**Background**

Small assembly plants still carry totes by hand between conveyor stations of different heights. We sell factory equipment from a catalogue to such plants and to training labs. We want to add a roller conveyor top AGV: a driverless vehicle that takes a tote from one station, drives it to another and hands it over.

**Goals**

- Carry 100 kg in totes of 600 x 400 mm, long side leading, loaded and unloaded from either side.
- Serve stations with roller tops 520 to 700 mm above the floor; full height change within 8 s.
- No tote may leave while driving, or before the station is ready.
- Drive at 1 m/s or more, and turn within a 1.2 m circle.
- Work an 8-hour shift on one charge.
- Share aisles with people under ISO 3691-4; no fingers in moving parts.
- Battery and fuses reachable within five minutes; one person can push a dead vehicle.

**Constraints**

- At most 900 x 800 mm in plan and 650 mm high when lowered.
- At most 170 kg empty, for upper floors.
- Dry indoor floors, uneven by up to 8 mm under the vehicle.
- Existing docks charge at 48 V through two contacts, 56 mm apart and 110 mm above the floor.
- Each station has an optical coupler 88 mm below its roller tops, in the middle of the lane. It must see the vehicle's coupler whether or not the way is open.
- 100 vehicles a year. Works cost at most 18,000 euros each, tooling at most 15,000 euros in all.
- We have a general metalworking shop and an assembly hall, with regular suppliers of castings, mouldings, rubber, gears, sheet metal, machined parts, coatings, electronics and drives.

---

**What the loads ask**

1. **Load cases.** The tote weighs 981 N. It is worst on the last roller during handover, 315 mm off centre. The second case is a tote that fails to stop and strikes its barrier at conveyor speed.

**Reaching 700 mm from a low vehicle**

2. **One scissor stage.** Between the base and the deck plate there are 173 mm. A two-part column that fits there cannot extend by the 180 mm needed, and a longer one would stand among battery and drives. Scissor arms 550 mm long open from 113 to 363 mm between pivots. Roller tops go from 480 to 730 mm, and from 494 to 726 between the end switches.

3. **Lift drive.** A lying ball screw pulls the lower rollers rearward. The load is worst at the bottom: about 150 kg of tote and deck, 1,470 N x 538/113 = 7.0 kN. The 1.27 Nm servo, a 10:1 reducer and a 5 mm lead give 13.6 kN after losses. The reducer puts out 12.1 Nm and is rated at 15, the coupling at 12.5; the screw is rated at 15.2 kN. At 25 mm/s the 125 mm stroke takes 5 s. The thrust beam rocks on trunnions, so the screw follows its nut and takes no side load.

4. **Keeping the deck level.** The arms are 10 mm steel, 40 mm deep and 50 at the middle eye. An 80 x 30 x 2 box tube makes both scissors rise alike under a tote at one edge. A welded cross brace takes side load. At the 15 kN current limit the arms see an estimated 180 MPa, to be tested.

**Turning in a narrow aisle without losing grip**

5. **Two driven wheels at mid-length, four castors.** The vehicle turns about its middle and sweeps the deck's diagonal, 1,076 mm. A steered wheel with a fixed axle 150 mm from the other end would sweep 1.49 m. The castors stand 260 mm off the centre line, under a base 670 mm wide that stays inside the deck's outline. Of a 135 kg vehicle they carry 544 N. With 100 kg on the last roller and both near castors trailing inward, that keeps 544 N x 0.23 m = 125 Nm against 981 N x 0.085 m = 83 Nm. With the castors 40 mm further in, under a narrower and lighter base, it would be 94 against 123 Nm, and the far ones would lift.

6. **Sprung wheels, rigid castors.** With six rigid wheels a hollow would lift the drive wheels. Each therefore hangs on a milled swing arm with 10 mm of travel each way. Two 100 N springs, 278 and 312 mm behind the pivot, give 100 x 590/180 = 328 N at the wheel; with its own weight, 390 N. The low pivot, 56 mm up and 180 ahead, turns only 0.31 of the traction into wheel load.

7. **Traction.** A 20:1 hub reducer gives 23 Nm, or 286 N a wheel, and 1.26 m/s. A laden 255 kg at 1.3 m/s² needs 166 N a wheel on 339 N, so a friction of 0.49. Stopping takes 0.61 m.

8. **Chassis.** Posts, castor bridges and ribs form four welded towers between a 5 mm steel floor and the aluminium floor above. The plates then do not carry the castors' moment alone. The worst castor load on a level floor is about 97 kg, with the tote against the rear guide strip and the near castors trailing forward and inward; each is rated at 100. On an uneven floor a far castor can lift while a drive wheel sinks, and the near rear one, with all castors trailing forward, then bears (1,722 + 82) x 310/560 + 981 x 65/560 = 1,113 N, or 113 kg. Stronger castors are needed before release.

**Moving the tote and holding it**

9. **One motor roller drives nine idlers.** Ten motor rollers would cost ten motors and controllers. Three-rib belts link neighbours at 1:1. At 70 mm pitch a tote rests on at least five rollers. The driven one gives 4.8 Nm / 25 mm = 192 N; a ramp of 0.5 m/s² needs 50 N plus drag. Should one 50 x 1.2 mm stainless tube carry everything, 490 N x (377 − 150) mm = 111 Nm gives 51 MPa.

10. **Gates that sink.** A 45 mm flap hinged at the gate's place would lie 28 mm beyond the deck, in the station. The gate rises 35 mm above the rollers and sinks 10 mm below them. A 350 N self-locking push rod gives 210 N through its 60:40 crank, for about 3 kg, in 2 s. A window in the gate and a notch in its carrier let the couplers see each other in both positions. A runaway tote strikes with an estimated 2.9 kN, hence S355 gates and 42CrMo4 rods.

**People beside it**

11. **Sensing.** Two 270° laser scanners at opposite corners see all round. Safety edges, two stop buttons and a depth camera back them up. Travel is blocked unless both gates are up.

12. **Closing the gaps.** A bellows, clamped all round at both ends, closes the lift. A comb leaves 2 mm beside and above each roller where the belts run.

**Weight, energy and cables**

13. **Aluminium where it is lifted.** An 8 mm aluminium deck plate weighs about 16 kg less than steel of that thickness. Covers are 1.5 and 2 mm aluminium sheet.

14. **Supply.** The 48 V, 40 Ah pack holds 1.92 kWh, a mean of 240 W over 8 h. Four cables climb to the deck, tied along the arms so that each span slackens as it rises.

15. **Service.** Each end cover slides off after two screws: the fuse block in front, the battery with its main fuse behind. Its leads part at one plug. A push button releases both wheel brakes from a standby cell. Two captive M12 screws block the lift.

**Making 100 a year**

The tooling limit rules out moulded or pressed covers. The same servo serves both wheels and the lift.

- Sheet and plate: laser-cut, folded or rolled; tabs and slots place the castor bridges and pivot lugs for welding.
- Pins, axles and spring posts: turned from bar, with circlip grooves or tapped ends.
- Swing arms, crossbar, thrust beam, lantern and gate carriers: milled, with fitted bores in few set-ups.
- Screen bezel and switch cups: printed in PA12.
- Wheel treads: moulded onto the rims, in one simple mould.
- Bought: motors, reducers, ball screw, bearings, castors, motor roller, belts, push rods, bellows, battery, safety devices and controls.

**Assembly**

1. Weld and coat the chassis; fit castors, then drive units and springs.
2. Fit switches, scanners and electronics, then side covers and middle top.
3. Bolt the lamp tier to the posts and the bench-built lift into it; add tray and bellows.
4. Build the deck aside: gates, rails, rollers with their belts, guides, covers. Bolt it on between the rollers and clamp the bellows.
5. Slide in the battery, then plug in and slide on both end covers.

**Check**

- Payload 100 kg: met for lift and balance on a level floor, on the last roller too, where 125 Nm hold the vehicle against 83 in the castors' worst pose. With a drive wheel on a hump, to be tested (see below). The castors miss it on an uneven floor (see Chassis).
- Totes: met; the lane is 670 mm wide and both sides have a gate.
- Heights 520 to 700 mm: met, 494 to 726. Time: met, 5 s.
- Tote held: gates and interlocks provide it; the runaway blow is to be tested.
- Speed: met, 1.26 m/s. Turning circle: met, 1,076 mm.
- 8 h: to be tested against the 240 W mean.
- ISO 3691-4: to be assessed. Finger guarding: to be tested.
- Five-minute access and pushing: to be tested.
- Size: met, 803 x 723 x 587 mm over the screw heads, with the deck at its lower end switch.
- Mass: estimated at 135 to 155 kg. To be weighed.
- Floor, 8 mm: the drive wheels follow it with 10 mm of travel. In such a hollow their springs push about a quarter less, so full braking asks for a friction of 166/257 = 0.65. Grip there is to be tested, and the ramp lowered if the tread falls short.
- Dock and couplers: met by position, with contacts 56 mm apart and 110 mm up, and couplers 480 − 392 = 88 mm below the roller tops in mid-lane. The contacts lie 14 mm behind the safety edge; whether the docks reach that far is to be asked of the buyer.
- Cost and tooling: not costed; to be worked out against 18,000 and 15,000 euros before release. One motor roller, common servos and folded sheet serve them.

Weak spots:

- The scan plane starts 208 mm up and falls below 200 mm only 355 mm beyond the bumper. Lower things nearer by, or beside the vehicle, are left to camera and edges in front, and to the edges alone behind and at the corners. Between the edges 410 mm of each side have neither, so edges must be added there. The safety controller therefore holds the bumper to 0.1 m/s for the first 400 mm from each standstill and throughout every turn, so that it brakes in 0.1²/(2 x 1.3) m = 4 mm, plus 1 mm for each 10 ms of delay, once an edge trips; this costs about 4 s a start and, with the bumper's corners 0.49 m from the middle, 8 s a quarter turn, and the edges' squeeze is to be tested. At 400 mm the plane lies less than 1 mm under 200, so each scanner's aim is to be checked.
- Full braking needs a dry floor.
- With 100 kg on the last roller and both near castors trailing inward, an 8 mm hump under the far drive wheel takes a quarter of 328 N x 0.485 m = 40 Nm off the 125 that hold the vehicle. That leaves 85 against 83 Nm, too little on an estimated mass: wheel springs of a lower rate must be worked out, and handover there is to be tested.
- The edge roller may dip by an estimated 4.5 mm during handover, to be tested.

design.py (build123d, millimetres) builds the pieces and their assembly, and ends with product, the parts list, where each made piece names the folder of its shop programs. Its other words: bodies: what moves as one, the first standing still; joins: how the copies of a body hold; joints: a tree, each at 0 in the pose drawn; stops: copies that meet at the end of a range; loops: pins that close a linkage; couples: gears, screws, belts and cables; rolls: how it runs on the floor; springs: their two ends; cables: drawn only; order: each copy with the way it comes from, and how far; show: about six seconds of the product at work; along: threaded on before the wire is fixed; slings: cloth or cord fast to two bodies; carries: the load of its use; yearly: how many are made in a year; spec: the ratings, loads, sizes and flows of such a product; drives: what moves each axis; tools: tool points with their payload. Part 1 of 5:

FILE: design.py
"""Roller-top mobile robot: differential drive, scissor lift, roller deck with two load gates.

X is forward, Y left, Z up."""

import math
from functools import cache

from build123d import *


# ---------------------------------------------------------------- base shell
BASE_L, BASE_W, BASE_R = 770, 670, 100
BASE_X, BASE_Y = BASE_L / 2, BASE_W / 2
BASE_LOW, BASE_TOP = 30, 190
SKIN = 2  # covers, top plates, tier band and neck
SEAM_X, SEAM_GAP = 205, 0.5
LIP = 26  # flanges of the side covers
RIB_W, RIB_T, RIB_END = 16, 4, 150  # corner ribs of the end covers
RIB_SCREWS = [(245, 325), (375, 172)]
FOOT_L, FOOT_W, FOOT_X, FOOT_Y = 28, 10, 224, 175  # pads inside the end covers, before and behind each castor
TOP_TAB_T, TOP_TAB_H, TAB_SCREW_Y, TAB_SCREW_Z = 3, 28, 90, 212  # each end cover slides off with its top after two screws in the scanner slot
SIDE_SCREWS = [(-160, 319), (160, 319)]
BUMPER_H, BUMPER_OUT, BUMPER_SCREW_Z = 35, 16, 50
BUMPER_SIDE_X, BUMPER_END_Y, BUMPER_LEAD_Y = 240, 130, 135
RECESS_LOW, RECESS_DEPTH = 75, 22  # the screen leans back in a wedge-shaped recess
RECESS_FLOOR_Y, RECESS_LOW_Y, RECESS_TOP_Y = 100, 103, 120
BEZEL_T, SCREEN_W, SCREEN_H, SCREEN_Z = 7, 164, 92, 137
SCREEN_RIM_W, SCREEN_RIM_H = 6, 2
SCREEN_BOSS = 6
SCREEN_EARS = [(u * 92, v * 38) for u in (-1, 1) for v in (-1, 1)]
CUP_Y, CUP_Z, CUP_W, CUP_H, CUP_FLOOR = 183, 148, 60, 38, 3
KEY_CUP, KEY_BEZEL = 14, 30  # depth of the recess; side of the square bezel that stands in it
PANEL_HOLE = 22.3  # IEC 60947-5-1 panel hole
STOP_DEPTH, KEY_DEPTH, ISOLATOR_DEPTH, BUTTON_DEPTH, SCREEN_DEPTH = 47, 45, 43, 28, 20  # behind the panel
BUTTON_X, BUTTON_Y = 360, 135
SCANNER_X, SCANNER_Y, SCANNER_SIDE, SCANNER_D = 298, 230, 60, 54
SCAN_Z, SCAN_WINDOW, SCAN_AT = 208, 10, 62  # the beam, 16 above the top plates; its window; its height in the scanner
SCAN_DIP = 1  # the plane rises over the robot's own top, and is under the 200 of ISO 3691-4 from 360 beyond the bumper
CHARGE_Z, CHARGE_PITCH, CHARGE_SCREW_Y, CHARGE_T, CONTACT_D = 110, 56, 68, 10, 30
CONNECTOR_Y, CONNECTOR_Z, CONNECTOR_L, CONNECTOR_H, CONNECTOR_W, CONNECTOR_WALL = 45, 54, 30, 14, 36, 2  # all leads of an end cover part at one latching plug
PLUG_L, PLUG_IN, PLUG_WAYS = 25, 12, [31 - 5.5 * k for k in range(5)]  # its ways, from the cover's wall
LOOP_Y, LOOP_Z, LOOP_PITCH, LOOP_TIES = 110, 74, 6, ((341, 70, 12), (348, 128, 0))  # a cover is free after 180; its loop lets it go 260

# ---------------------------------------------------------------- chassis
FLOOR_T, FLOOR_INSET, FLOOR_END = 5, 5, 2.5  # the ends of the floor back the bumpers
TAB_H, TAB_PLAY, LUG_TAB, BRIDGE_TAB, BRIDGE_TAB_YS = 4, 0.4, 20, 12, (-108, -32)  # tabs in slots of the floor place what is welded to it
FLOOR_LOW = BASE_LOW + SKIN
FLOOR_TOP = FLOOR_LOW + FLOOR_T
CASTOR_X, CASTOR_Y, CASTOR_H, CASTOR_D, CASTOR_TRAIL = 280, 260, 100, 75, 30
CASTOR_HOLES = [(u * 30.75, v * 25.75) for u in (-1, 1) for v in (-1, 1)]  # 77 x 67 castor plate
CASTOR_PLATE_T, CASTOR_ROOM, CASTOR_MOUTH = 2.5, 72, (-40, 50)  # each castor swings through a gap in the edge of the floor
BRIDGE_T, BRIDGE_SPAN, BRIDGE_IN, BRIDGE_OUT = 5, 146, 120, 10  # its legs reach this far inboard and outboard of the castor
BRIDGE_LIP, BRIDGE_LIP_ROOT, BRIDGE_LIP_TIP = 37, 126, 84  # its top goes on over the castor plate
BRIDGE_TOP = CASTOR_H + BRIDGE_T
SWITCH_T, SWITCH_W, SWITCH_R, SWITCH_LOW, SWITCH_KNEE = 5, 66, 22, 72, 105  # steel plates on the bridges carry the panel switches
SWITCH_X = CASTOR_X + BRIDGE_SPAN / 2 + BRIDGE_T + SWITCH_T
STOP_CUP = BASE_X - SWITCH_X
SCANNER_STUDS, SCANNER_FOOT = [(-54, -41), (-54, 41), (-95, 0)], -25  # from the scanner; nuts on three studs aim it
SCANNER_HOLES, SCANNER_STUD_L, NUT_M5 = [(-16, 20), (16, 20)], 35, 4.7
POST_SIDE, POST_WALL, POST_R, POST_CAP_T = 30, 2, 4, 10  # post, rib and bridge are welded into one tower, from the castor to the lamp tier
POST_X, POST_Y = CASTOR_X - BRIDGE_SPAN / 2 - BRIDGE_T - POST_SIDE / 2, CASTOR_Y - BRIDGE_IN + POST_SIDE / 2
WEB_T, WEB_H, WEB_KNEE, WEB_HOLE, WEB_HOLE_XS = 3, 110, 70, 36, (-42, 0, 42)  # the rib from each post along its bridge
BATTERY_WINDOW, PLATE_WINDOW, FLOOR_WINDOW_Y = (-324, -50), (0, 318), 95
BATTERY_X, BATTERY_L, BATTERY_W, BATTERY_H = -192, 304, 236, 146
BATTERY_SCREWS, BATTERY_STUDS = ([(x, s * 50) for s in (-1, 1)] for x in (-356, -24))  # it slides in from the rear, under the studs
BATTERY_FOOT_T, BATTERY_STUD_D = 3, 12
HANDLE_Z, HANDLE_W, HANDLE_OUT, HANDLE_BAR = 165, 140, 34, 8  # on the battery's rear face
BRIDGE_UNIT_X, BRIDGE_UNIT_Y = 267, 165
BATTERY_PLUG = (76, 36, 18, [(-BRIDGE_UNIT_X, -BRIDGE_UNIT_Y)])
BRAKE_RELEASE = (76, 36, 32, [(BRIDGE_UNIT_X, BRIDGE_UNIT_Y)])
MAIN_FUSE = (44, 24, 20, [(-242, 166)])  # x and z on the battery's right flank
PLATE_Z, PLATE_T, PLATE_Y = FLOOR_TOP + 10, 4, 118
PLATE_TOP = PLATE_Z + PLATE_T
PLATE_FEET = [(x, s * y) for x, y in ((50, 128), (180, 106), (330, 30)) for s in (-1, 1)]
EAR, SOCKET_H, SOCKET_GAP = 5, 6, 6  # from the end of a control unit to its screw; height of its sockets; finger room between them
UNITS = {  # length, width, height over the sockets, places on the electronics plate
    "Servo drive": (94, 40, 90, [(104, -150), (104, 150), (104, -106)]),
    "Converter": (94, 30, 70, [(104, 106)]),
    "Contactor": (40, 40, 55, [(78, -63), (78, -21), (78, 63)]),
    "Precharge relay": (40, 40, 40, [(78, 21)]),
    "Fuse block": (124, 84, 40, [(266, -78)]),
    "Computer": (84, 110, 50, [(155, 0)]),
    "Safety controller": (112, 80, 90, [(266, 80)]),
}
SOCKETS = {  # on top of each unit, in rows along its length; the empty row holds the fuses
    "Servo drive": [["motor", "encoder", "input 1", "48 V"], ["brake", "bus out", "bus in", "input 2", "speed"]],
    "Converter": [["dock", "24 V", "48 V", "enable"]],
    "Contactor": [["A", "B"], ["tap A", "coil", "tap B"]],
    "Precharge relay": [["A", "B"], ["coil"]],
    "Main fuse": [["plus"]],
    "Battery plug": [["plus", "bus out", "plus in"], ["minus", "bus in", "minus in"]],
    "Brake release": [["right drive", "right coil", "inhibit", "24 V"], ["left drive", "left coil", "button"]],
    "Fuse block": [["plus", "minus", "to contactors", "from contactors"], [],
                   ["drive 1", "drive 3", "deck", "charge return", "charge", "drive 2"], ["computer", "board", "24 V in", "converter", "safety", "release"]],
    "Computer": [["front scanner", "24 V"], ["camera", "screen", "bus"], ["modem", "rear scanner"]],
    "Safety controller": [["coil 1", "coil 2", "bus in", "24 V", "front scanner"], ["precharge", "deck", "right wheel", "deck down", "key"],
                          ["bus out", "left wheel", "rear edge", "sounder", "reset"], ["rear scanner", "rear stop", "inhibit", "front stop", "front edge"]],
    "Modem": [["antenna 1", "link", "antenna 2"]],
    "Roller drive": [["48 V", "bus in", "bus out", "motor"]],
    "Deck junction": [["right gate", "trunk"], ["left gate", "board"]],
}
FUSE_W, FUSE_L = 5, 19  # blade fuses, ISO 8820-3
BOARD_L, BOARD_W, BOARD_T, BOARD_LIFT = 100, 64, 1.6, 8
BOARD_HOLES = [(u * 45, v * 27) for u in (-1, 1) for v in (-1, 1)]
BASE_BOARD, BOARD_PLUG_H = (262, 2), 7
BOARD_PLUGS = {"supply": [(-44, 14)], "bus": [(44, k * 14.5) for k in (-1, 0, 1)], "input": [(12 * k - 30, 27) for k in range(6)],
               "gate": [(-34, -26), (-21, -26)], "lamp": [(-8, -26), (6.5, -26)], "coil": [(19, -26)]}
TRUNK = 1  # the bus plug that carries no supply; it joins the two boards
STRAP_X, STRAP_Y, STRAP_W, STRAP_T, STRAP_DRAG = 94, -260, 12, 1.5, 14  # it hangs under the right side cover, and its end drags on the ground

# ---------------------------------------------------------------- drive units
WHEEL_D, WHEEL_W, TRACK = 160, 50, 510
AXLE_Z = WHEEL_D / 2
RIM_D, HUB_D, HUB_FLANGE_D, RIM_PCD, RIM_SKIRT, RIM_SINK, RIM_SINK_D = 138, 100, 126, 114, 9, 8, 9.5
WHEEL_IN = 11  # from the swing arm's outer face to the wheel
SWING_Y = TRACK / 2 - WHEEL_W / 2 - WHEEL_IN
SWING_T, SWING_X, SWING_Z, SWING_R, SWING_EYE, SWING_KEEL = 30, 180, 56, 55, 17, 30  # a low, distant pivot: traction moves the wheel's load little
SWING_PIVOT = (SWING_X, SWING_Z - AXLE_Z)
SWING_BORE, SWING_PCD, TAIL_L, TAIL_H, TAIL_HOLE = 82, 96, 148, 24, 17
TAIL_SHIFT = 1  # the tail moves forward as it rises, so its holes lie this far behind the spring posts
SWING_MID = SWING_Y - SWING_T / 2
SWING_PLAY, BUMP_PLAY = 16, 18  # at the droop stop and at the bump stops; 10 each way at the wheel
LUG_T, LUG_R = 10, 20
SWING_GROOVE, SWING_CLIP_D, SWING_CLIP_T, SWING_PAST = 15, 29, 1.5, 5  # DIN 6799, 15; it goes on from above, between lug and post
SPRING_XS, SPRING_L, SPRING_FREE, SPRING_D, SPRING_WIRE, SPRING_COILS = (-98, -132), 70, 120, 28, 2.5, 12
SPRING_Z = AXLE_Z + TAIL_H / 2
SEAT_T, SEAT_SPIGOT, SEAT_D, SPRING_POST_D, SPRING_POST_TAP, STOP_D = 3, 4, 22, 10, 16, 20
SWING_RANGE = math.degrees(math.atan(SWING_PLAY / (SWING_X - SPRING_XS[0] + STOP_D / 2)))
MOTOR_SIDE, MOTOR_L, MOTOR_PILOT, MOTOR_PCD, MOTOR_SHAFT, MOTOR_FLANGE = 60, 130, 50, 70, 14, 8  # 60 mm servo flange
MOTOR_PLUGS, MOTOR_PLUG_H = {"power": -58, "brake": -86, "encoder": -114}, 12
WHEEL_RATIO, LIFT_RATIO, HUB_PILOT = 20, 10, 6

# ---------------------------------------------------------------- lamp tier and bellows
TIER_LOW, TIER_T, TIER_TOP = 237, 6, 288
TIER_FLOOR = TIER_LOW + TIER_T
NECK_L, NECK_W, NECK_R, NECK_LOW = 570, 400, 80, 194
LAMP_Y, LAMP_X, LAMP_TOP, LAMP_STEP, LAMP_LOW, LENS_T = 120, 195, 275, 264, 256, 3
TIER_SPACERS = [(x, s * 264) for x in (-250, 0, 250) for s in (-1, 1)]
MODEM = (90, 56, 30, [(-170, 105)])
ANTENNAS, ANTENNA_D, ANTENNA_H = [(-350, -235), (350, 235)], 22, 48  # they look out through the cloth of the bellows
TRAY_T = 3
BELLOWS_LOW, BELLOWS_TOP, PLEATS, PLEAT_DEPTH = TIER_TOP + TRAY_T, 358, 13, 18
NOTCH_Y, NOTCH_DEPTH = 115, 70
CLOTH, CUFF_H, CUFF_CORNER = 2, 10.5, 7  # the cuff at each end of the bellows is clamped all round, between bars and strips
CUFF_BAR_W, CUFF_BAR_H, CUFF_STRIP_T, CUFF_SQUEEZE = 6, 10, 2, 0.2
CUFF_SCREWS, FRONT_CUFF_SCREWS = (-300, -150, 0, 150, 300), (-310, -160, -70, 70, 160, 310)

# ---------------------------------------------------------------- deck
DECK_L, DECK_W, DECK_R = 800, 720, 14
DECK_X, DECK_Y = DECK_L / 2, DECK_W / 2
SKIRT_LOW, DECK_TOP, DECK_T, SHEET = 360, 424, 8, 1.5
DECK_LOW = DECK_TOP - DECK_T
SKIRT_SCREWS, SKIRT_SCREW_Z = (-300, 0, 300), DECK_TOP - DECK_T / 2
WINDOW_W, WINDOW_H, WINDOW_Z, PANE_T = 46, 20, 392, 3
FRONT_SLOT_Y, FRONT_SLOT_Z = 208, 384
CAMERA_X, CAMERA_EAR = 386, 13  # the depth camera behind that slot sees what lies under the scan plane
WALL_TOP, RAIL_T, RAIL_FOOT = 572, 3, 24
FRONT_FACE, REAR_FACE = 373.5, -380.5  # the rails' faces toward the rollers
FOOT_SCREWS = (-280, -140, 0, 140, 280)  # between the rollers
FRONT_TOP_X, REAR_TOP_X = 386, -391
FRONT_TOP_SCREWS, REAR_TOP_SCREWS = (-300, 0, 300), (-220, 0, 220)
WALL_SCREW_Y, WALL_SCREW_Z = 250, 441
SLOW_Y, ARRIVED_Y, SENSOR_Z, SENSOR_EAR = 110, 328, 547, 12  # the inner load sensors start the slow-down, the outer ones stop the rollers
SENSOR_YS = (-ARRIVED_Y, -SLOW_Y, SLOW_Y, ARRIVED_Y)
ROLLERS, ROLLER_PITCH, ROLLER_D, ROLLER_WALL, ROLLER_Z = 10, 70, 50, 1.2, 455
ROLLER_YS = [(k - (ROLLERS - 1) / 2) * ROLLER_PITCH for k in range(ROLLERS)]
DRIVEN = 4  # which of them is the motor roller
ROLLER_L = FRONT_FACE - REAR_FACE
ROLLER_FLOAT = 0.4  # at each end, so that a tube sawn short cannot load its bearings
CAP_AT, CAP_FLANGE, JOURNAL, HEAD_L, HEAD_GAP, HEAD_PLUG = 5.5, 2, 21, 37, 5, 16
IDLER_AXLE_D, CAP_BORE = 17, 24
AXLE_END_D, MOTOR_AXLE_D, AXLE_FLATS, FLAT_L = 15, 17, 13, 4  # flats at both ends keep every roller's axle from turning
CRADLE_T, CRADLE_Y, CRADLE_LOW, CRADLE_TOP, CRADLE_SCREWS = 3, 332, -13, 8, (-280, -70, 0, 280)  # the slotted strips that they drop into
STUD_SLOT_W, STUD_SLOT_LOW, MOTOR_PLAY, MOTOR_TILT = 12.5, -9, 0.2, 12  # the motor roller tilts in a slot of the rear rail and leaves over the front one
TUBE_L = ROLLER_L - CAP_AT - CAP_FLANGE - HEAD_L
HEAD_D, GROOVE_PITCH, GROOVE_FIRST, GROOVES, GROOVE_DEPTH, GROOVE_FLOOR = 43.3, 2.34, 9.5, 9, 2.2, 0.4  # ISO 9982 profile PJ
BELT_COVER_X, BELT_COVER_Y, BELT_COVER_TOP, BELT_COVER_R = 321, 345, 490, 33
LANE_X, LANE_W = -30, 670  # the lane between the guide strips
STRIP_LOW, STRIP_H, STRIP_T, STRIP_Y, STRIP_FLARE = 487, 28, 4, 352, 7
STRIP_Z = STRIP_LOW + STRIP_H / 2
STAY_YS, STAY_D, STAY_TAP = (-260, 0, 260), 10, 7  # from the back of each strip to its rail
GUIDE_Y, GUIDE_T, GUIDE_HOLES, GUIDE_FEET = 70, 3, 15, (12, 24)
FRAME_T, FRAME_SIDE, FRAME_HANGERS = 3, 14, [(x, s * 290) for x in (-385, 385) for s in (-1, 1)]
ROLLER_DRIVE = (90, 50, 28, [(-350, -108)])
DECK_BOARD = (-352, 110)
DECK_JUNCTION = (60, 36, 22, [(-350, 0)])
LEAD_NOTCH_X, LEAD_NOTCH_Y = -386, 35
DECK_WINDOWS, DECK_WINDOW_Y = ((-300, -40), (0, 255)), 180
DRIP_SCREWS = [(x, s * (DECK_WINDOW_Y + 9)) for x in (-260, -20, 220) for s in (-1, 1)]

# ---------------------------------------------------------------- scissor lift
STROKE, ARM_L, ARM_H, ARM_T, PIVOT_X = 250, 550, 40, 10, -296
ARM_BELLY, BELLY_L = 50, 90  # the arms are deeper at the middle eye
PIN_D, BUSH_D, BUSH_FLANGE, BUSH_L = 20, 23, 1.5, 11.5
SHAFT, ROLLER_SEAT = PIN_D - 0.04, PIN_D - 0.02  # f7 in a bush, g6 in a track roller
SIDE_PLAY = 0.5  # beside each eye, for the welded frame and the rolled plate
CLIP_T, CLIP_GROOVE, CLIP_SLOT = 1.2, 19, 1.3  # DIN 471, 20 mm
TRACK_D, TRACK_W, TRACK_PLAY = 52, 14, 0.4
CHANNEL_T, CHANNEL_W, CHANNEL_Y, CHANNEL_REAR, CHANNEL_FRONT = 4, 25, 223, -322, 302
CHANNEL_WINDOW, CHANNEL_WINDOW_XS = (68, 28, 10), (-194, -114, -34)
CHANNEL_IN = TRACK_D + TRACK_PLAY
CHANNEL_H = CHANNEL_IN + 2 * CHANNEL_T
WEB_Y = CHANNEL_Y - CHANNEL_T
LOWER_Z, UPPER_Z = TIER_FLOOR + CHANNEL_H / 2, DECK_LOW - CHANNEL_H / 2
RISE = UPPER_Z - LOWER_Z
SPAN, SPAN_UP = (math.sqrt(ARM_L**2 - (RISE + h) ** 2) for h in (0, STROKE))
ARM_ANGLE = math.degrees(math.asin(RISE / ARM_L))
SLIDER_X, MIDDLE_X, MIDDLE_Z = PIVOT_X + SPAN, PIVOT_X + SPAN / 2, LOWER_Z + RISE / 2
INNER_Y = 172  # inner face of the inner arms
OUTER_Y = INNER_Y + ARM_T + 2 * BUSH_FLANGE + SIDE_PLAY
TRACK_Y = OUTER_Y + ARM_T + BUSH_FLANGE + 0.1
TIE_AT, TIE_D, TIE_WALL, TIE_VENT = 120, 30, 2, 4
TORQUE_W, TORQUE_R = 80, 4  # the rear tie is a box section, as deep as the round one: it makes both scissors rise alike under a load on one side
BRACE_T, BRACE_END, BRACE_FOOT, BRACE_TOE, BRACE_WAIST = 4, 236, 45, 20, 12  # a cross on the tie tubes takes the side load from end to end of the inner arms
COLLAR_D, TRACK_AXLE_D, AXLE_TAP = 26, 22, 18
PILLAR_D, PILLAR_Y, PILLAR_TAP = 16, 206.5, 16
BLOCK_T, BLOCK_FACE, BLOCK_HORN, BLOCK_R = 12, 10, 4, 30  # the hard stops are hollowed to the lower track rollers
PILLAR_XS = (-250, PIVOT_X + SPAN_UP - TRACK_D / 2 - BLOCK_FACE, SLIDER_X + TRACK_D / 2 + BLOCK_FACE)  # below, the front two are the hard stops
PAD_D, PAD_T, PAD_PLAY, PAD_HOLE, PAD_STEM = 18, 1.5, 0.2, 8, 8  # pads in the ends of the rollers' axles guide them between the webs
AXLE_END = WEB_Y - PAD_PLAY - PAD_T
PROP_D, PROP_L, PROP_TAP, PROP_BORE = 24, 76, 12, 12.5
PROP_X = PIVOT_X + SPAN_UP + TRACK_D / 2 + 10  # just ahead of the track roller when the deck is up
LIFT_TRAVEL = SPAN - SPAN_UP
FLAG_D, FLAG_T = 44, 6  # a steel disc on each stub axle passes 0.9 before the switches, 1.1 with its play; they are sure of 1.6
LIMIT_LEAD, DOWN_LEAD, DOWN_Z = 3, 7, 12  # its rim reaches the middle of an end switch, and of "deck down", this far before the hard stop
LIMIT_XS = (PIVOT_X + SPAN_UP - FLAG_D / 2 + LIMIT_LEAD, SLIDER_X + FLAG_D / 2 - LIMIT_LEAD)
DOWN_X = SLIDER_X + math.sqrt(FLAG_D**2 / 4 - DOWN_Z**2) - DOWN_LEAD
SWITCH_L, LIMIT_REACH = 26, CHANNEL_T - 0.3  # M8 x 1 barrel; its face stays inside the web
BAR_W, BAR_H, BAR_TAP, STUB_D, STUB_IN, STUB_GROOVE, SPIGOT_D = 60, 50, 14, 18, 30, 16, 16
CORE_D, CORE_YS = 30, (-110, -70, 70, 110)  # upright holes lighten crossbar and thrust beam between their stressed faces
BEAM_X, BEAM_H, BEAM_END_H, BEAM_STEP_Y, BEAM_STEP_R, BEAM_BORE = 5, 56, 28, 140, 4, 30
TRUNNION_X, TRUNNION_D, TRUNNION_T = BEAM_X + BAR_W / 2, 24, 2  # the thrust beam rocks on trunnions, so the screw follows its nut and takes no side load
BEAM_Y = WEB_Y - TRUNNION_T - PAD_PLAY
SCREW_D, LEAD, SCREW_JOURNAL, SCREW_END, SCREW_TIP_X = 20, 5, 15, 12, 290
NUT_D, NUT_L, NUT_FLANGE, NUT_PCD, NUT_ANGLES = 36, 51, 10, 47, (0, 45, 135, 180, 225, 315)  # DIN 69051 flange nut
THRUST_D, THRUST_W, THRUST_PILOT = 45, 25, 3  # the bearing stands proud and centres the lantern
THRUST_X = BEAM_X - THRUST_PILOT
SHOULDER_X = THRUST_X + THRUST_W
LANTERN_W, LANTERN_WING, LANTERN_GRIP, LANTERN_SINK_D, LANTERN_KEY_D = 100, 15, 30, 9, 10
LANTERN_BOLTS = [(u * 40, v * 17) for u in (-1, 1) for v in (-1, 1)]
GEAR_L, GEAR_PILOT, GEAR_PCD, GEAR_SHAFT_L = 55, 40, 52, 30  # 60 mm planetary reducer
COUPLING_D, COUPLING_HUB, COUPLING_JAWS, SPIDER_BORE, SCREW_TAIL = 32, 12, 11, 10, 60  # each shaft ends with its hub, short of the spider
COUPLING_X = SHOULDER_X - SCREW_TAIL - COUPLING_JAWS / 2
GEAR_X = COUPLING_X - COUPLING_JAWS / 2 - GEAR_SHAFT_L
LANTERN_L = BEAM_X - GEAR_X
LANTERN_SINK = LANTERN_L - LANTERN_GRIP

# ---------------------------------------------------------------- load gates
GATE_L, GATE_T, GATE_Y, GATE_TOP, GATE_STROKE = 400, 4, 343, 515, 45
GATE_KNEE, GATE_LEAN, GATE_CORNER, GATE_BEND = 470, 8, 22, 6
GATE_Z = 407  # underside of the gate's flange when up
OVERRUN = 1.5  # the push rod's end switches are set to stop the gate this far before its hard stops
CARRIER_L, CARRIER_W, CARRIER_H, CARRIER_Y = 370, 25, 50, 315  # it sinks 10 clear of the bellows' folds
CARRIER_STEP_X, CARRIER_END_H, CARRIER_STEP_R = 140, 24, 4  # its ends are lower beyond the rods
BEAM_NOTCH_W, BEAM_NOTCH_H, FOLLOWER_DROP = 52, 26, 38  # with the gate up, the station coupler looks through a notch above the follower
ROD_X, ROD_D, ROD_COLLAR_D, ROD_TAP, GUIDE_BUSH_D, GUIDE_BUSH_L = 125, 16, 25, 18, 20, 20
ROD_ROOT = 1.5  # radius under the collar; the upper bushes are sunk by as much
GATE_SCREW_XS, GATE_TAP = (-160, -95, -40, 40, 95, 160), 16
GATE_PIN_D, GATE_PIN_TAP, STUD_D, STUD_TAP, FORK_T = 14, 8.5, 12, 9.5, 14
CRANK_X, CRANK_Y, CRANK_T, CRANK_LONG, CRANK_SHORT = 58, 281, 8, 60, 40  # it lifts the carrier midway between the rods
CRANK_Z = GATE_Z - FOLLOWER_DROP - GATE_STROKE / 2
CRANK_SWING = math.degrees(math.asin(GATE_STROKE / 2 / CRANK_LONG))
PUSH_STROKE = GATE_STROKE * CRANK_SHORT / CRANK_LONG
PUSH_L = 135  # between the eyes of the push rod, drawn in
PUSH_X, PUSH_Z = CRANK_X + PUSH_STROKE / 2 + PUSH_L, CRANK_Z + CRANK_SHORT * math.cos(math.radians(CRANK_SWING))
BRACKET_Y, BRACKET_T, BRACKET_X, BRACKET_SCREWS = 271, 3, 8, [(50, 253), (200, 253)]
GATE_SENSE_R, GATE_SENSE_ANGLE, GATE_SENSE_GAP = 46, 33, 0.7  # two switches see the crank's edge in the last 2 of each stroke
FOLLOWER_D, FOLLOWER_W, FOLLOWER_Y = 16, 5, 304
COUPLER_Y, COUPLER_EAR = 285, 16

SIDES = (-1, 1)  # right, left
UP, DOWN, FORE, AFT, LEFT, RIGHT = (0, 0, 1), (0, 0, -1), (1, 0, 0), (-1, 0, 0), (0, 1, 0), (0, -1, 0)
ON = (Align.CENTER, Align.CENTER, Align.MIN)
LEAD_IN = 0.5  # chamfer at the mouth of every fitted bore
PITCH = {3: 0.5, 4: 0.7, 5: 0.8, 6: 1, 8: 1.25, 10: 1.5, 12: 1.75}
CLEAR = {3: 3.4, 4: 4.5, 5: 5.5, 6: 6.6, 8: 9, 10: 11}


# ================================================================ features
def at(point, way=UP, across=None):
    """A place whose z axis points along way."""
    return Plane(point, across or (FORE if abs(way[0]) < 0.5 else LEFT), way).location


def ring(diameter, angles, z=0):
    return [(diameter / 2 * math.cos(math.radians(a)), diameter / 2 * math.sin(math.radians(a)), z) for a in angles]


def block(xs, ys, zs, mode=Mode.ADD):
    """A box between two values on each axis."""
    with Locations(tuple(sum(pair) / 2 for pair in (xs, ys, zs))):
        Box(*(abs(b - a) for a, b in (xs, ys, zs)), mode=mode)


def boss(d, length, way, points, mode=Mode.ADD):
    with Locations(*[at(p, way) for p in points]):
        Cylinder(d / 2, length, align=ON, mode=mode)


def drill(d, depth, way, points):
    boss(d, depth, way, points, Mode.SUBTRACT)


def drill_point(d, depth, way, points):
    """A blind hole with the point of a 118 degree drill below its depth."""
    drill(d, depth, way, points)
    with Locations(*[at(Vector(p) + Vector(way) * depth, way) for p in points]):
        Cone(d / 2, 0, 0.3 * d, align=ON, mode=Mode.SUBTRACT)


def tap(d, depth, way, points):
    """A blind tapped hole; its core goes three pitches deeper."""
    drill(d, depth, way, points)
    drill_point(round(d - PITCH[d] + 0.01, 1), depth + 3 * PITCH[d], way, points)


def countersink(d, way, points):
    """The seat of an ISO 10642 head."""
    with Locations(*[at(p, way) for p in points]):
        Cone(1.12 * d, 0.5 * d, 0.62 * d, align=ON, mode=Mode.SUBTRACT)


def lead_in(d, way, points):
    with Locations(*[at(p, way) for p in points]):
        Cone(d / 2 + LEAD_IN, d / 2, LEAD_IN, align=ON, mode=Mode.SUBTRACT)


def bore(d, depth, way, points):
    """A fitted bore with its lead-in."""
    drill(d, depth, way, points)
    lead_in(d, way, points)


def eye(d, t, points):
    """A fitted bore through a plate that is t thick above the points, with a lead-in on both faces."""
    bore(d, t, UP, points)
    lead_in(d, DOWN, [Vector(p) + Vector(UP) * t for p in points])


def circles(d, points):
    """Holes in a sketch."""
    with Locations(*[tuple(p[:2]) for p in points]):
        Circle(d / 2, mode=Mode.SUBTRACT)


def opening(xs, ys, radius):
    """A window with round corners in a sketch."""
    with Locations((sum(xs) / 2, sum(ys) / 2)):
        RectangleRounded(abs(xs[1] - xs[0]), abs(ys[1] - ys[0]), radius, mode=Mode.SUBTRACT)


def tab_slots(length, width, points):
    """Slots in a sketch for tabs of that size."""
    with Locations(*points):
        Rectangle(length + TAB_PLAY, width + TAB_PLAY, mode=Mode.SUBTRACT)


def outline(points):
    with BuildSketch() as shape:
        with BuildLine():
            Polyline(*points, close=True)
        make_face()
    return shape.sketch if shape.face().normal_at().Z > 0 else Sketch([-shape.face()])


def tangent(a, radius_a, b, radius_b):
    """Where the line that passes two circles on its way from a to b, and has both on its right, touches them."""
    a, b = Vector(a), Vector(b)
    lean = math.degrees(math.acos((radius_a - radius_b) / (b - a).length))
    out = (b - a).normalized().rotate(Axis.Z, lean)
    return [a + out * radius_a, b + out * radius_b]


def folded(points, t, radius):
    """Section of a sheet t thick whose middle runs through points, with bends of that inside radius."""
    points = [Vector(p) for p in points]
    runs = [(b - a).normalized() for a, b in zip(points, points[1:])]
    corners = {1: [], -1: []}
    for p, before, after in zip(points, runs[:1] + runs, runs + runs[-1:]):
        mitre = UP_VECTOR.cross(before + after) * (t / 2 / (1 + before.dot(after)))
        turn = before.cross(after).Z
        for side in corners:
            corners[side].append((p + mitre * side, 0 if abs(turn) < 1e-9 else radius + t * (turn * side < 0)))
    with BuildSketch() as section:
        add(outline([p for p, _ in corners[-1] + corners[1][::-1]]))
        for p, r in sorted(corners[1] + corners[-1], key=lambda corner: corner[1]):
            if r:
                fillet(section.vertices().sort_by_distance(p)[0], r)
    return section.sketch


UP_VECTOR = Vector(UP)


def u_band(x0, x1, y, radius, t):
    """Plan of a band that runs from x0 round the end at x1; outer sizes."""
    x1, y = x1 - t / 2, y - t / 2
    return folded([(x0, -y), (x1, -y), (x1, y), (x0, y)], t, radius - t)


def turned(profile):
    """A solid of revolution about z from (diameter, z) pairs."""
    with BuildPart() as part:
        with BuildSketch(Plane.XZ):
            add(outline([(d / 2, z) for d, z in profile]))
        revolve(axis=Axis.Z)
    return part.part


def sleeve(outside, inside, length):
    return turned([(inside, 0), (outside, 0), (outside, length), (inside, length)])


def groove(d, floor, z, width):
    """Profile points of a circlip groove that begins at z."""
    return [(d, z), (floor, z), (floor, z + width), (d, z + width)]


def both_ends(half):
    """The profile of a shaft that is alike at both ends, from that of its upper half."""
    return [(d, -z) for d, z in reversed(half)] + half


def plain_bar(d, length):
    return both_ends([(d, length / 2 - 0.5), (d - 1, length / 2), (0, length / 2)])


def clipped_end(d, z, past=3.8):
    """Profile from a circlip groove at z to the end of a 20 mm axle."""
    return [*groove(d, CLIP_GROOVE, z, CLIP_SLOT), (d, z + past - 0.8), (d - 1.6, z + past), (0, z + past)]


def tapped_bar(profile, d, depth):
    """A turned piece with a tapped hole in each end."""
    with BuildPart() as bar:
        add(turned(profile))
        tap(d, depth, UP, [(0, 0, profile[0][1])])
        tap(d, depth, DOWN, [(0, 0, profile[-1][1])])
    return bar.part


def mirrored(points):
    return [(x, s * y) for x, y in points for s in SIDES]


def opposite(points):
    """Points of the right gate's mechanism and, half a turn round, those of the left one."""
    return [(LANE_X - s * x, s * y) for s in SIDES for x, y in points]


def ears(length, centre, along=(1, 0)):
    return [(centre[0] + s * along[0] * (length / 2 + EAR), centre[1] + s * along[1] * (length / 2 + EAR)) for s in SIDES]


# ================================================================ chassis
CORNERS = [(u, v) for u in SIDES for v in SIDES]
COVER_SCREWS = mirrored(SIDE_SCREWS)
POSTS = [(u * POST_X, v * POST_Y) for u, v in CORNERS]
SPRING_POSTS = [(x, s * SWING_MID) for s in SIDES for x in SPRING_XS]
UNIT_SCREWS = [p for length, _, _, places in UNITS.values() for centre in places for p in ears(length, centre)]
FORK_W = SWING_T + 2 * BUSH_FLANGE + SIDE_PLAY  # between the pivot lugs
LUGS = [(SWING_X, s * (SWING_MID + v * (FORK_W + LUG_T) / 2)) for s, v in CORNERS]
BRIDGE_TABS = [(u * (BRIDGE_SPAN + BRIDGE_T) / 2, y) for u in SIDES for y in BRIDGE_TAB_YS]
SCANNER = Pos(SCANNER_X, -SCANNER_Y, SCAN_Z) * Rot(0, SCAN_DIP, 0) * at((0, 0, -SCAN_AT), UP, (1, -1, 0))  # it looks out of its corner, and so along two sides
STUD_SEATS = [(SCANNER * Pos(u, v, SCANNER_FOOT + PLATE_T / 2)).position for u, v in SCANNER_STUDS]
BRIDGE_STUDS = [(CASTOR_X - seat.X, -CASTOR_Y - seat.Y) for seat in STUD_SEATS]


def make_floor_plate():
    with BuildPart() as floor:
        with BuildSketch():
            RectangleRounded(BASE_L - 2 * FLOOR_END, BASE_W - 2 * FLOOR_INSET, BASE_R - FLOOR_INSET)
            circles(2 * CASTOR_ROOM, [(u * CASTOR_X, v * CASTOR_Y) for u, v in CORNERS])
            for u, v in CORNERS:
                opening([u * (CASTOR_X + x) for x in CASTOR_MOUTH], (v * CASTOR_Y, v * BASE_W), 10)
            for s in SIDES:  # wheel and swing arm
                opening((-AXLE_Z - 4, AXLE_Z + 4), (s * (SWING_Y - SWING_T - 10), s * BASE_W), 10)
            opening(BATTERY_WINDOW, (-FLOOR_WINDOW_Y, FLOOR_WINDOW_Y), 20)
            opening(PLATE_WINDOW, (-FLOOR_WINDOW_Y, FLOOR_WINDOW_Y), 20)  # under the electronics plate, which sheds its heat here
            tab_slots(BRIDGE_T, BRIDGE_TAB, [(u * CASTOR_X + x, v * (CASTOR_Y + y)) for u, v in CORNERS for x, y in BRIDGE_TABS])
            tab_slots(LUG_TAB, LUG_T, LUGS)
            circles(6, POSTS)  # vents
            circles(CLEAR[5], SPRING_POSTS)
            circles(5, BATTERY_SCREWS + BATTERY_STUDS)
            circles(4, COVER_SCREWS + PLATE_FEET + [(STRAP_X, STRAP_Y)])
        extrude(amount=FLOOR_T)
    return floor.part


def make_castor_bridge():  # origin on its castor, y outboard
    x, z, foot = (BRIDGE_SPAN + BRIDGE_T) / 2, BRIDGE_T / 2, FLOOR_TOP - CASTOR_H
    half = [(BRIDGE_LIP_ROOT / 2, BRIDGE_OUT), (BRIDGE_LIP_TIP / 2, BRIDGE_LIP)]
    with BuildPart() as bridge:
        with BuildSketch(Plane.XZ.offset(-BRIDGE_OUT)):
            add(folded([(-x, foot), (-x, z), (x, z), (x, foot)], BRIDGE_T, BRIDGE_T))
        extrude(amount=BRIDGE_IN + BRIDGE_OUT)
        with BuildSketch():
            add(outline(half + [(-a, b) for a, b in reversed(half)]))
        extrude(amount=BRIDGE_T)
        with Locations(*[(a, b, foot - TAB_H) for a, b in BRIDGE_TABS]):
            Box(BRIDGE_T, BRIDGE_TAB, TAB_H, align=ON)
        drill(CLEAR[8], BRIDGE_T, UP, [(x, y, 0) for x, y in CASTOR_HOLES])
        drill(5, BRIDGE_T, UP, [(x, y, 0) for x, y in BRIDGE_STUDS])
        drill(4, BRIDGE_T, UP, [(x, y, 0) for x, y in ears(BATTERY_PLUG[0], (BRIDGE_UNIT_X - CASTOR_X, BRIDGE_UNIT_Y - CASTOR_Y))])
    return bridge.part


def make_chassis_rib():  # origin on the floor plate, abreast of the castor; the post is at -x
    post, end, top = POST_X - CASTOR_X, (BRIDGE_SPAN + BRIDGE_T) / 2, CASTOR_H + BRIDGE_T / 2 - FLOOR_TOP
    back, face = post - POST_SIDE / 2 + 2 * POST_R, post + POST_SIDE / 2
    with BuildPart() as rib:
        with BuildSketch() as flat:
            add(outline([(back, 0), (end, 0), (end, top), (post + WEB_KNEE, top), (face, WEB_H), (back, WEB_H)]))
            fillet(flat.vertices().sort_by_distance((end, top))[0], 1.5 * BRIDGE_T)
            circles(WEB_HOLE, [(x, top / 2) for x in WEB_HOLE_XS])
        extrude(amount=WEB_T / 2, both=True)
    return rib.part


def make_switch_plate():  # origin on the seat of its switch
    low, knee = SWITCH_LOW - CUP_Z, SWITCH_KNEE - CUP_Z
    half = [(SWITCH_W / 2, low), (SWITCH_W / 2, knee), (SWITCH_R, 0)]
    with BuildPart() as plate:
        with BuildSketch():
            add(outline(half + [(-x, y) for x, y in reversed(half)]))
            Circle(SWITCH_R)
            circles(PANEL_HOLE, [(0, 0)])
        extrude(amount=-SWITCH_T)
    return plate.part


def make_pivot_lug():
    with BuildPart() as lug:
        with BuildSketch():
            Circle(LUG_R)
            Rectangle(2 * LUG_R, SWING_Z - FLOOR_TOP, align=(Align.CENTER, Align.MAX))
            Rectangle(LUG_TAB, SWING_Z - FLOOR_TOP + TAB_H, align=(Align.CENTER, Align.MAX))
        extrude(amount=LUG_T)
        eye(PIN_D, LUG_T, [(0, 0, 0)])
        drill(5, LUG_R, LEFT, [(0, 0, LUG_T / 2)])  # a set screw in the outer lug keeps the pin from turning
    return lug.part


POST_L = TIER_LOW - POST_CAP_T - FLOOR_TOP


def make_post():
    with BuildPart() as post:
        with BuildSketch():
            RectangleRounded(POST_SIDE, POST_SIDE, POST_R)
            offset(amount=-POST_WALL, mode=Mode.SUBTRACT)
        extrude(amount=POST_L)
    return post.part


def make_post_cap():
    with BuildPart() as cap:
        with BuildSketch():
            RectangleRounded(POST_SIDE, POST_SIDE, POST_R)
            circles(8, [(0, 0)])
        extrude(amount=POST_CAP_T)
    return cap.part


BATTERY_STUD_H = 7
STUD_HEAD = BATTERY_STUD_H - BATTERY_FOOT_T - 0.3
BATTERY_STUD = [(CLEAR[5], 0), (24, 0), (24, STUD_HEAD - 1.2), (20, STUD_HEAD), (BATTERY_STUD_D, STUD_HEAD), (BATTERY_STUD_D, BATTERY_STUD_H), (CLEAR[5], BATTERY_STUD_H)]


def make_battery_stud():
    return turned(BATTERY_STUD)


def make_electronics_plate():
    with BuildPart() as plate:
        with BuildSketch() as flat:
            half = [(42, 170), (165, 170), (165, PLATE_Y), (340, PLATE_Y)]
            add(outline([(x, -y) for x, y in half] + half[::-1]))
            fillet(flat.vertices(), 4)
            circles(CLEAR[4], PLATE_FEET)
            circles(4, UNIT_SCREWS)
            circles(3, [(BASE_BOARD[0] + x, BASE_BOARD[1] + y) for x, y in BOARD_HOLES])
        extrude(amount=PLATE_T)
    return plate.part


SCANNER_BACK = -SCANNER_SIDE / 2


def make_scanner_bracket():  # origin under the middle of its scanner, which looks along +x
    x, z, half_w = SCANNER_BACK - PLATE_T / 2, SCANNER_FOOT + PLATE_T / 2, SCANNER_SIDE / 2
    _, (wing, span), (tail, _) = SCANNER_STUDS
    half = [(wing + 12, half_w), (wing + 8, span + 9), (wing - 8, span + 9), (tail - 9, 7)]
    with BuildPart() as bracket:
        with BuildSketch(Plane.XZ):
            add(folded([(wing, z), (x, z), (x, SCANNER_HOLES[0][1] + 8)], PLATE_T, PLATE_T))
        extrude(amount=half_w, both=True)
        with BuildSketch(Plane.XY.offset(SCANNER_FOOT)):
            add(outline(half + [(a, -b) for a, b in reversed(half)]))
        extrude(amount=PLATE_T)
        drill(CLEAR[5], PLATE_T, UP, [(a, b, SCANNER_FOOT) for a, b in SCANNER_STUDS])
        drill(CLEAR[4], PLATE_T, AFT, [(SCANNER_BACK, a, b) for a, b in SCANNER_HOLES])
    return bracket.part


def make_io_board():
    with BuildPart() as board:
        with BuildSketch():
            Rectangle(BOARD_L, BOARD_W)
            circles(3.2, BOARD_HOLES)
        extrude(amount=BOARD_T)
    return board.part


# ================================================================ drive units (z of a unit points outward)
HUB_HOLES = ring(SWING_PCD, range(0, 360, 60))


def make_swing_arm():  # the same piece on both sides
    back = tangent((0, 0), SWING_R, SWING_PIVOT, SWING_EYE)
    keel = tangent(SWING_PIVOT, SWING_EYE, (0, 0), SWING_KEEL)  # it stays clear of the floor plate as the wheel drops
    with BuildPart() as arm:
        with BuildSketch() as flat:
            Circle(SWING_R)
            add(outline(back + keel))
            with Locations(SWING_PIVOT):
                Circle(SWING_EYE)
            Rectangle(TAIL_L, TAIL_H, align=(Align.MAX, Align.CENTER))
            roots = [v for v in flat.vertices() if -SWING_R < v.X < 0 and abs(abs(v.Y) - TAIL_H / 2) < 0.01]
            fillet(roots + [flat.vertices().sort_by_distance((SWING_R, -SWING_KEEL))[0]], 12)
            circles(CLEAR[6], HUB_HOLES)
        extrude(amount=-SWING_T)
        eye(SWING_BORE, SWING_T, [(0, 0, -SWING_T)])
        eye(BUSH_D, SWING_T, [(*SWING_PIVOT, -SWING_T)])
        drill(TAIL_HOLE, TAIL_H, LEFT, [(x - TAIL_SHIFT, -TAIL_H / 2, -SWING_T / 2) for x in SPRING_XS])
    return arm.part


SWING_GRIP = FORK_W + 2 * LUG_T + SIDE_PLAY
SWING_PIN = [(0, -4), (COLLAR_D - 1, -4), (COLLAR_D, -3.5), (COLLAR_D, 0), (SHAFT, 0), *groove(SHAFT, SWING_GROOVE, SWING_GRIP, SWING_CLIP_T + 0.1),
             (SHAFT, SWING_GRIP + SWING_PAST - 0.8), (SHAFT - 1.6, SWING_GRIP + SWING_PAST), (0, SWING_GRIP + SWING_PAST)]


def make_swing_pin():
    return turned(SWING_PIN)


SPRING_POST_L = SPRING_Z + SPRING_L - SEAT_SPIGOT - FLOOR_TOP
SPRING_POST = plain_bar(SPRING_POST_D, SPRING_POST_L)
SPRING_SEAT = [(CLEAR[5], -SEAT_T), (SPRING_D, -SEAT_T), (SPRING_D, 0), (SEAT_D, 0), (SEAT_D, SEAT_SPIGOT - 0.5), (SEAT_D - 1, SEAT_SPIGOT), (CLEAR[5], SEAT_SPIGOT)]
STOP_BORE = SPRING_POST_D - 0.4  # the rubber grips its post
DROOP_STOP_L = AXLE_Z - TAIL_H / 2 - SWING_PLAY - FLOOR_TOP
BUMP_STOP_L = SPRING_L - SEAT_SPIGOT - BUMP_PLAY


def make_spring_post():
    return tapped_bar(SPRING_POST, 5, SPRING_POST_TAP)


def make_spring_seat():
    return turned(SPRING_SEAT)


def make_wheel_spring():
    return sleeve(SPRING_D, SPRING_D - 2 * SPRING_WIRE, SPRING_L)


def make_droop_stop():
    return sleeve(STOP_D, STOP_BORE, DROOP_STOP_L)


def make_bump_stop():  # one on each post, where it also guides the spring
    return sleeve(STOP_D, STOP_BORE, BUMP_STOP_L)


RIM_HOLES = ring(RIM_PCD, range(0, 360, 45))
RIM = [(HUB_FLANGE_D + 1, 0), (RIM_D, 0), (RIM_D, WHEEL_W), (HUB_D + 1, WHEEL_W), (HUB_D, WHEEL_W - 0.5),
       (HUB_D, RIM_SKIRT + 0.5), (HUB_D + 1, RIM_SKIRT), (HUB_FLANGE_D + 1, RIM_SKIRT)]


def make_wheel_rim():
    with BuildPart() as rim:
        add(turned(RIM))
        drill(CLEAR[5], WHEEL_W, UP, RIM_HOLES)
        drill(RIM_SINK_D, RIM_SINK, DOWN, [(x, y, WHEEL_W) for x, y, _ in RIM_HOLES])
    return rim.part

def make_wheel_tread():  # crowned 0.5 a side, so that it leaves its mould
    with BuildPart() as tread:
        with BuildSketch(Plane.XZ) as section:
            r = WHEEL_D / 2
            add(outline([(RIM_D / 2, 0), (r - 0.5, 0), (r, WHEEL_W / 2), (r - 0.5, WHEEL_W), (RIM_D / 2, WHEEL_W)]))
            fillet(section.vertices().group_by(Axis.X)[1], 4)
        revolve(axis=Axis.Z)
    return tread.part


# ================================================================ base covers (origin on the floor, under the robot's middle)
def make_side_cover():
    y, low, top = BASE_Y - SKIN / 2, BASE_LOW + SKIN / 2, BASE_TOP - SKIN / 2
    with BuildPart() as cover:
        with BuildSketch(Plane.YZ):
            add(folded([(BASE_Y - LIP, low), (y, low), (y, top), (BASE_Y - LIP, top)], SKIN, SKIN))
        extrude(amount=SEAM_X - SEAM_GAP, both=True)
        drill(CLEAR[4], SKIN, UP, [(x, y, BASE_LOW) for x, y in SIDE_SCREWS])
        drill(5.4, SKIN, DOWN, [(x, y, BASE_TOP) for x, y in SIDE_SCREWS])  # for M4 clinch nuts
    return cover.part


BUMPER_SCREWS = [((BUMPER_SIDE_X, s * (BASE_Y - SKIN), BUMPER_SCREW_Z), (0, s, 0)) for s in SIDES]
BUMPER_SCREWS += [((BASE_X - SKIN, s * (BUMPER_END_Y - 40), BUMPER_SCREW_Z), FORE) for s in SIDES]
CONNECTOR_SCREWS = [((BASE_X - SKIN, y, z), FORE) for y, z in ears(CONNECTOR_L, (CONNECTOR_Y, CONNECTOR_Z))]  # these also go into the rail of the safety edge


def end_cover():
    with BuildPart() as cover:
        with BuildSketch(Plane.XY.offset(BASE_LOW)):
            add(u_band(SEAM_X + SEAM_GAP, BASE_X, BASE_Y, BASE_R, SKIN))
        extrude(amount=BASE_TOP - BASE_LOW)
        with BuildSketch(*[Plane((BASE_X, s * CUP_Y, CUP_Z), z_dir=FORE, x_dir=LEFT) for s in SIDES]):
            SlotOverall(CUP_W, CUP_H)
        extrude(amount=KEY_CUP, both=True, mode=Mode.SUBTRACT)
        drill(8, SKIN, AFT, [(BASE_X, BUMPER_LEAD_Y, BUMPER_SCREW_Z)])
        for point, way in BUMPER_SCREWS + CONNECTOR_SCREWS:
            drill(CLEAR[4], SKIN, way, [point])
    return cover.part


def recess_mouth(less=0):
    """The recess for the screen, seen from the front."""
    half = [(RECESS_LOW_Y - less, RECESS_LOW + less), (RECESS_TOP_Y - less, BASE_TOP)]
    return outline(half + [(-y, z) for y, z in reversed(half)])


def make_front_cover():
    with BuildPart() as cover:
        add(end_cover())
        with BuildSketch(Plane.YZ.offset(BASE_X)):
            add(recess_mouth())
        extrude(amount=-SKIN, mode=Mode.SUBTRACT)
    return cover.part


def make_rear_cover():  # stop button, isolator and window for the charging contacts
    with BuildPart() as cover:
        add(end_cover())
        with BuildSketch(Plane.YZ.offset(BASE_X)):
            with Locations((0, CHARGE_Z)):
                RectangleRounded(CHARGE_PITCH + 50, 48, 10)
        extrude(amount=-SKIN, mode=Mode.SUBTRACT)
        drill(CLEAR[5], SKIN, AFT, [(BASE_X, s * CHARGE_SCREW_Y, CHARGE_Z) for s in SIDES])
    return cover.part


def make_cover_rib():
    x, y = BASE_X - SKIN - RIB_W / 2, BASE_Y - SKIN - RIB_W / 2
    with BuildPart() as rib:
        with BuildSketch():
            add(folded([(SEAM_X + 8, y), (x, y), (x, RIB_END)], RIB_W, BASE_R - SKIN - RIB_W))
            circles(4, RIB_SCREWS)
        extrude(amount=RIB_T / 2, both=True)
    return rib.part


def make_cover_foot():  # it slides onto the floor plate and carries the cover
    with BuildPart() as foot:
        Box(FOOT_L, FOOT_W, SKIN, align=ON)
    return foot.part


SCANNER_SLOT = SCANNER_D + 4


def make_middle_top():
    with BuildPart() as top:
        with BuildSketch():
            Rectangle(2 * (SEAM_X - SEAM_GAP), BASE_W)
            for e in SIDES:  # a tongue fills the slot behind each scanner
                with Locations((e * (SCANNER_X - 12) / 2, -e * SCANNER_Y)):
                    Rectangle(SCANNER_X - 12, SCANNER_SLOT - 2 * SEAM_GAP)
                circles(SCANNER_SLOT, [(e * SCANNER_X, -e * SCANNER_Y)])
            opening((-120, 190), (-125, 125), 20)  # cable way
            for u, v in CORNERS:  # notches for the posts
                opening((u * (POST_X - POST_SIDE / 2 - 2), u * (SEAM_X + 3)), [v * POST_Y + s * (POST_SIDE / 2 + 2) for s in SIDES], 2)
            circles(CLEAR[4], COVER_SCREWS)
        extrude(amount=SKIN)
    return top.part


def end_top():
    with BuildSketch() as flat:
        RectangleRounded(BASE_L, BASE_W, BASE_R)
        split(bisect_by=Plane.YZ.offset(SEAM_X + SEAM_GAP))
        with Locations((0, -SCANNER_Y)):  # it slides in round the scanner
            SlotCenterToCenter(2 * SCANNER_X, SCANNER_SLOT, mode=Mode.SUBTRACT)
        circles(CLEAR[4], mirrored(RIB_SCREWS))
        circles(16.2, mirrored([(BUTTON_X, BUTTON_Y)]))
    return flat.sketch


def make_front_top():
    half = [(BASE_X - RECESS_DEPTH, RECESS_FLOOR_Y), (BASE_X, RECESS_TOP_Y)]
    with BuildPart() as top:
        with BuildSketch():
            add(end_top())
            add(outline(half + [(x, -y) for x, y in reversed(half)]), mode=Mode.SUBTRACT)
        extrude(amount=SKIN)
    return top.part


def make_rear_top():
    with BuildPart() as top:
        extrude(end_top(), amount=SKIN, dir=UP)
    return top.part


def make_top_tab():  # origin on the neck, between its screws
    with BuildPart() as tab:
        with BuildSketch():
            with Locations((0, BASE_TOP + SKIN - TAB_SCREW_Z)):
                Rectangle(2 * TAB_SCREW_Y + 24, TOP_TAB_H, align=(Align.CENTER, Align.MIN))
            circles(CLEAR[4], [(s * TAB_SCREW_Y, 0) for s in SIDES])
        extrude(amount=TOP_TAB_T)
    return tab.part


SCREEN_SLOPE = RECESS_DEPTH / (BASE_TOP - RECESS_LOW)
SCREEN_PLANE = Plane((BASE_X - SCREEN_SLOPE * (SCREEN_Z - RECESS_LOW), 0, SCREEN_Z), LEFT, (1, 0, SCREEN_SLOPE))
SCREEN_SEAT = SCREEN_PLANE.offset(-BEZEL_T - SCREEN_BOSS)


def wedge(rows):
    """A ruled body through trapezoids: z, x and half width at the back, x and half width at the front."""
    with BuildPart() as body:
        for z, x0, y0, x1, y1 in rows:
            with BuildSketch(Plane.XY.offset(z)):
                add(outline([(x0, -y0), (x1, -y1), (x1, y1), (x0, y0)]))
        loft(ruled=True)
    return body.part


def make_screen_bezel():
    back, low = BEZEL_T * math.hypot(1, SCREEN_SLOPE), RECESS_LOW - 8
    with BuildPart() as bezel:
        add(wedge([(low, BASE_X + 8 * SCREEN_SLOPE - back, RECESS_FLOOR_Y + 5, BASE_X - SKIN, RECESS_LOW_Y + 8),
                   (BASE_TOP, BASE_X - RECESS_DEPTH - back, RECESS_FLOOR_Y + 5, BASE_X - SKIN, RECESS_TOP_Y + 8)]))
        with BuildSketch(Plane.YZ.offset(BASE_X - SKIN)):  # rim that fills the cut-out of the cover
            add(recess_mouth(0.3))
        extrude(amount=SKIN)
        add(wedge([(RECESS_LOW + 2, BASE_X - 2 * SCREEN_SLOPE, RECESS_FLOOR_Y - 2, BASE_X, RECESS_LOW_Y - 2),
                   (BASE_TOP, BASE_X - RECESS_DEPTH, RECESS_FLOOR_Y - 2, BASE_X, RECESS_TOP_Y - 2)]), mode=Mode.SUBTRACT)
        with BuildSketch(SCREEN_PLANE.offset(SCREEN_RIM_H)):  # raised frame
            RectangleRounded(SCREEN_W + 2 * SCREEN_RIM_W, SCREEN_H + 2 * SCREEN_RIM_W, 4)
        extrude(amount=-2 * SCREEN_RIM_H)
        with BuildSketch(SCREEN_PLANE.offset(SCREEN_RIM_H)):
            RectangleRounded(SCREEN_W, SCREEN_H, 2)
        extrude(amount=-2 * BEZEL_T, mode=Mode.SUBTRACT)
        seats = [SCREEN_SEAT.from_local_coords(p) for p in SCREEN_EARS]  # bosses for the screen's screws
        boss(8, SCREEN_BOSS + 1, tuple(SCREEN_SEAT.z_dir), seats)
        drill(2.3, SCREEN_BOSS + 5.6, tuple(SCREEN_SEAT.z_dir), seats)
    return bezel.part


def switch_cup(depth, floor):
    """Trim round a switch, which it does not touch. Origin depth behind the cover's face; the rim lies on the inside of the cover."""
    with BuildPart() as cup:
        with BuildSketch(Plane.YZ.offset(-floor)):
            SlotOverall(CUP_W + 10, CUP_H + 10)
        extrude(amount=depth + floor)
        with BuildSketch(Plane.XY.offset(-CUP_H)):
            with Locations((depth - BASE_X, -CUP_Y)):
                RectangleRounded(BASE_L - 2 * SKIN, BASE_W - 2 * SKIN, BASE_R - SKIN)
        extrude(amount=2 * CUP_H, mode=Mode.INTERSECT)
        with BuildSketch(Plane.YZ):
            SlotOverall(CUP_W, CUP_H)
        extrude(amount=depth, mode=Mode.SUBTRACT)
        if floor:
            with BuildSketch(Plane.YZ):
                RectangleRounded(KEY_BEZEL + 2, KEY_BEZEL + 2, 3)
            extrude(amount=-floor, mode=Mode.SUBTRACT)
    return cup.part


def make_stop_cup():
    return switch_cup(STOP_CUP - 1, 0)


def make_key_cup():
    return switch_cup(KEY_CUP, CUP_FLOOR)


def make_charge_block():
    with BuildPart() as plate:
        with BuildSketch():
            RectangleRounded(2 * CHARGE_SCREW_Y + 24, 60, 6)
            circles(8.2, [(s * CHARGE_PITCH / 2, 0) for s in SIDES])
            circles(5, [(s * CHARGE_SCREW_Y, 0) for s in SIDES])
        extrude(amount=-CHARGE_T)
    return plate.part


CHARGE_CONTACT = [(0, -4), (CONTACT_D - 2, -4), (CONTACT_D, -3), (CONTACT_D, 0), (8, 0), (8, 23.2), (6.4, 24), (0, 24)]


def make_charge_contact():
    return turned(CHARGE_CONTACT)


# ================================================================ lamp tier
PILLARS = [(x, s * PILLAR_Y) for s in SIDES for x in PILLAR_XS]


def make_tier_floor():
    with BuildPart() as floor:
        with BuildSketch():
            RectangleRounded(BASE_L - 2 * SKIN, BASE_W - 2 * SKIN, BASE_R - SKIN)
            opening((-284, BEAM_X - 20), (-55, 55), 12)  # under the lift motor
            opening((BEAM_X + 10, 284), (-125, 125), 15)  # cable way
            circles(CLEAR[8], POSTS)
            circles(6, PILLARS)
            circles(5, TIER_SPACERS)
            circles(4, ears(MODEM[0], MODEM[3][0]))
        extrude(amount=TIER_T)
    return floor.part


def make_rear_band():
    with BuildPart() as band:
        with BuildSketch(Plane.XY.offset(TIER_LOW)):
            add(u_band(0, BASE_X, BASE_Y, BASE_R, SKIN))
        extrude(amount=TIER_TOP - TIER_LOW)
    return band.part


def make_front_band():
    x, y = BASE_X - BASE_R, BASE_Y - BASE_R  # middle of the corner
    with BuildPart() as band:
        add(make_rear_band())
        for s in SIDES:  # lamp window: slim on the front, deeper round the corner, pointed on the side
            with BuildSketch(Plane.YZ.offset(BASE_X)):
                add(outline([(s * a, z) for a, z in ((LAMP_Y, LAMP_TOP), (LAMP_Y + 5, LAMP_STEP), (y - 10, LAMP_STEP), (y - 2, LAMP_LOW), (y, LAMP_LOW), (y, LAMP_TOP))]))
            extrude(amount=-SKIN, mode=Mode.SUBTRACT)
            block((x, BASE_X), (s * y, s * BASE_Y), (LAMP_LOW, LAMP_TOP), Mode.SUBTRACT)
            with BuildSketch(Plane.XZ.offset(-s * (BASE_Y - SKIN / 2))):
                add(outline([(LAMP_X, LAMP_TOP), (LAMP_X + 12, LAMP_LOW), (x, LAMP_LOW), (x, LAMP_TOP)]))
            extrude(amount=SKIN, both=True, mode=Mode.SUBTRACT)
            drill(13, SKIN, (0, -s, 0), [(PROP_X, s * BASE_Y, LOWER_Z)])  # key hole for the service prop
    return band.part
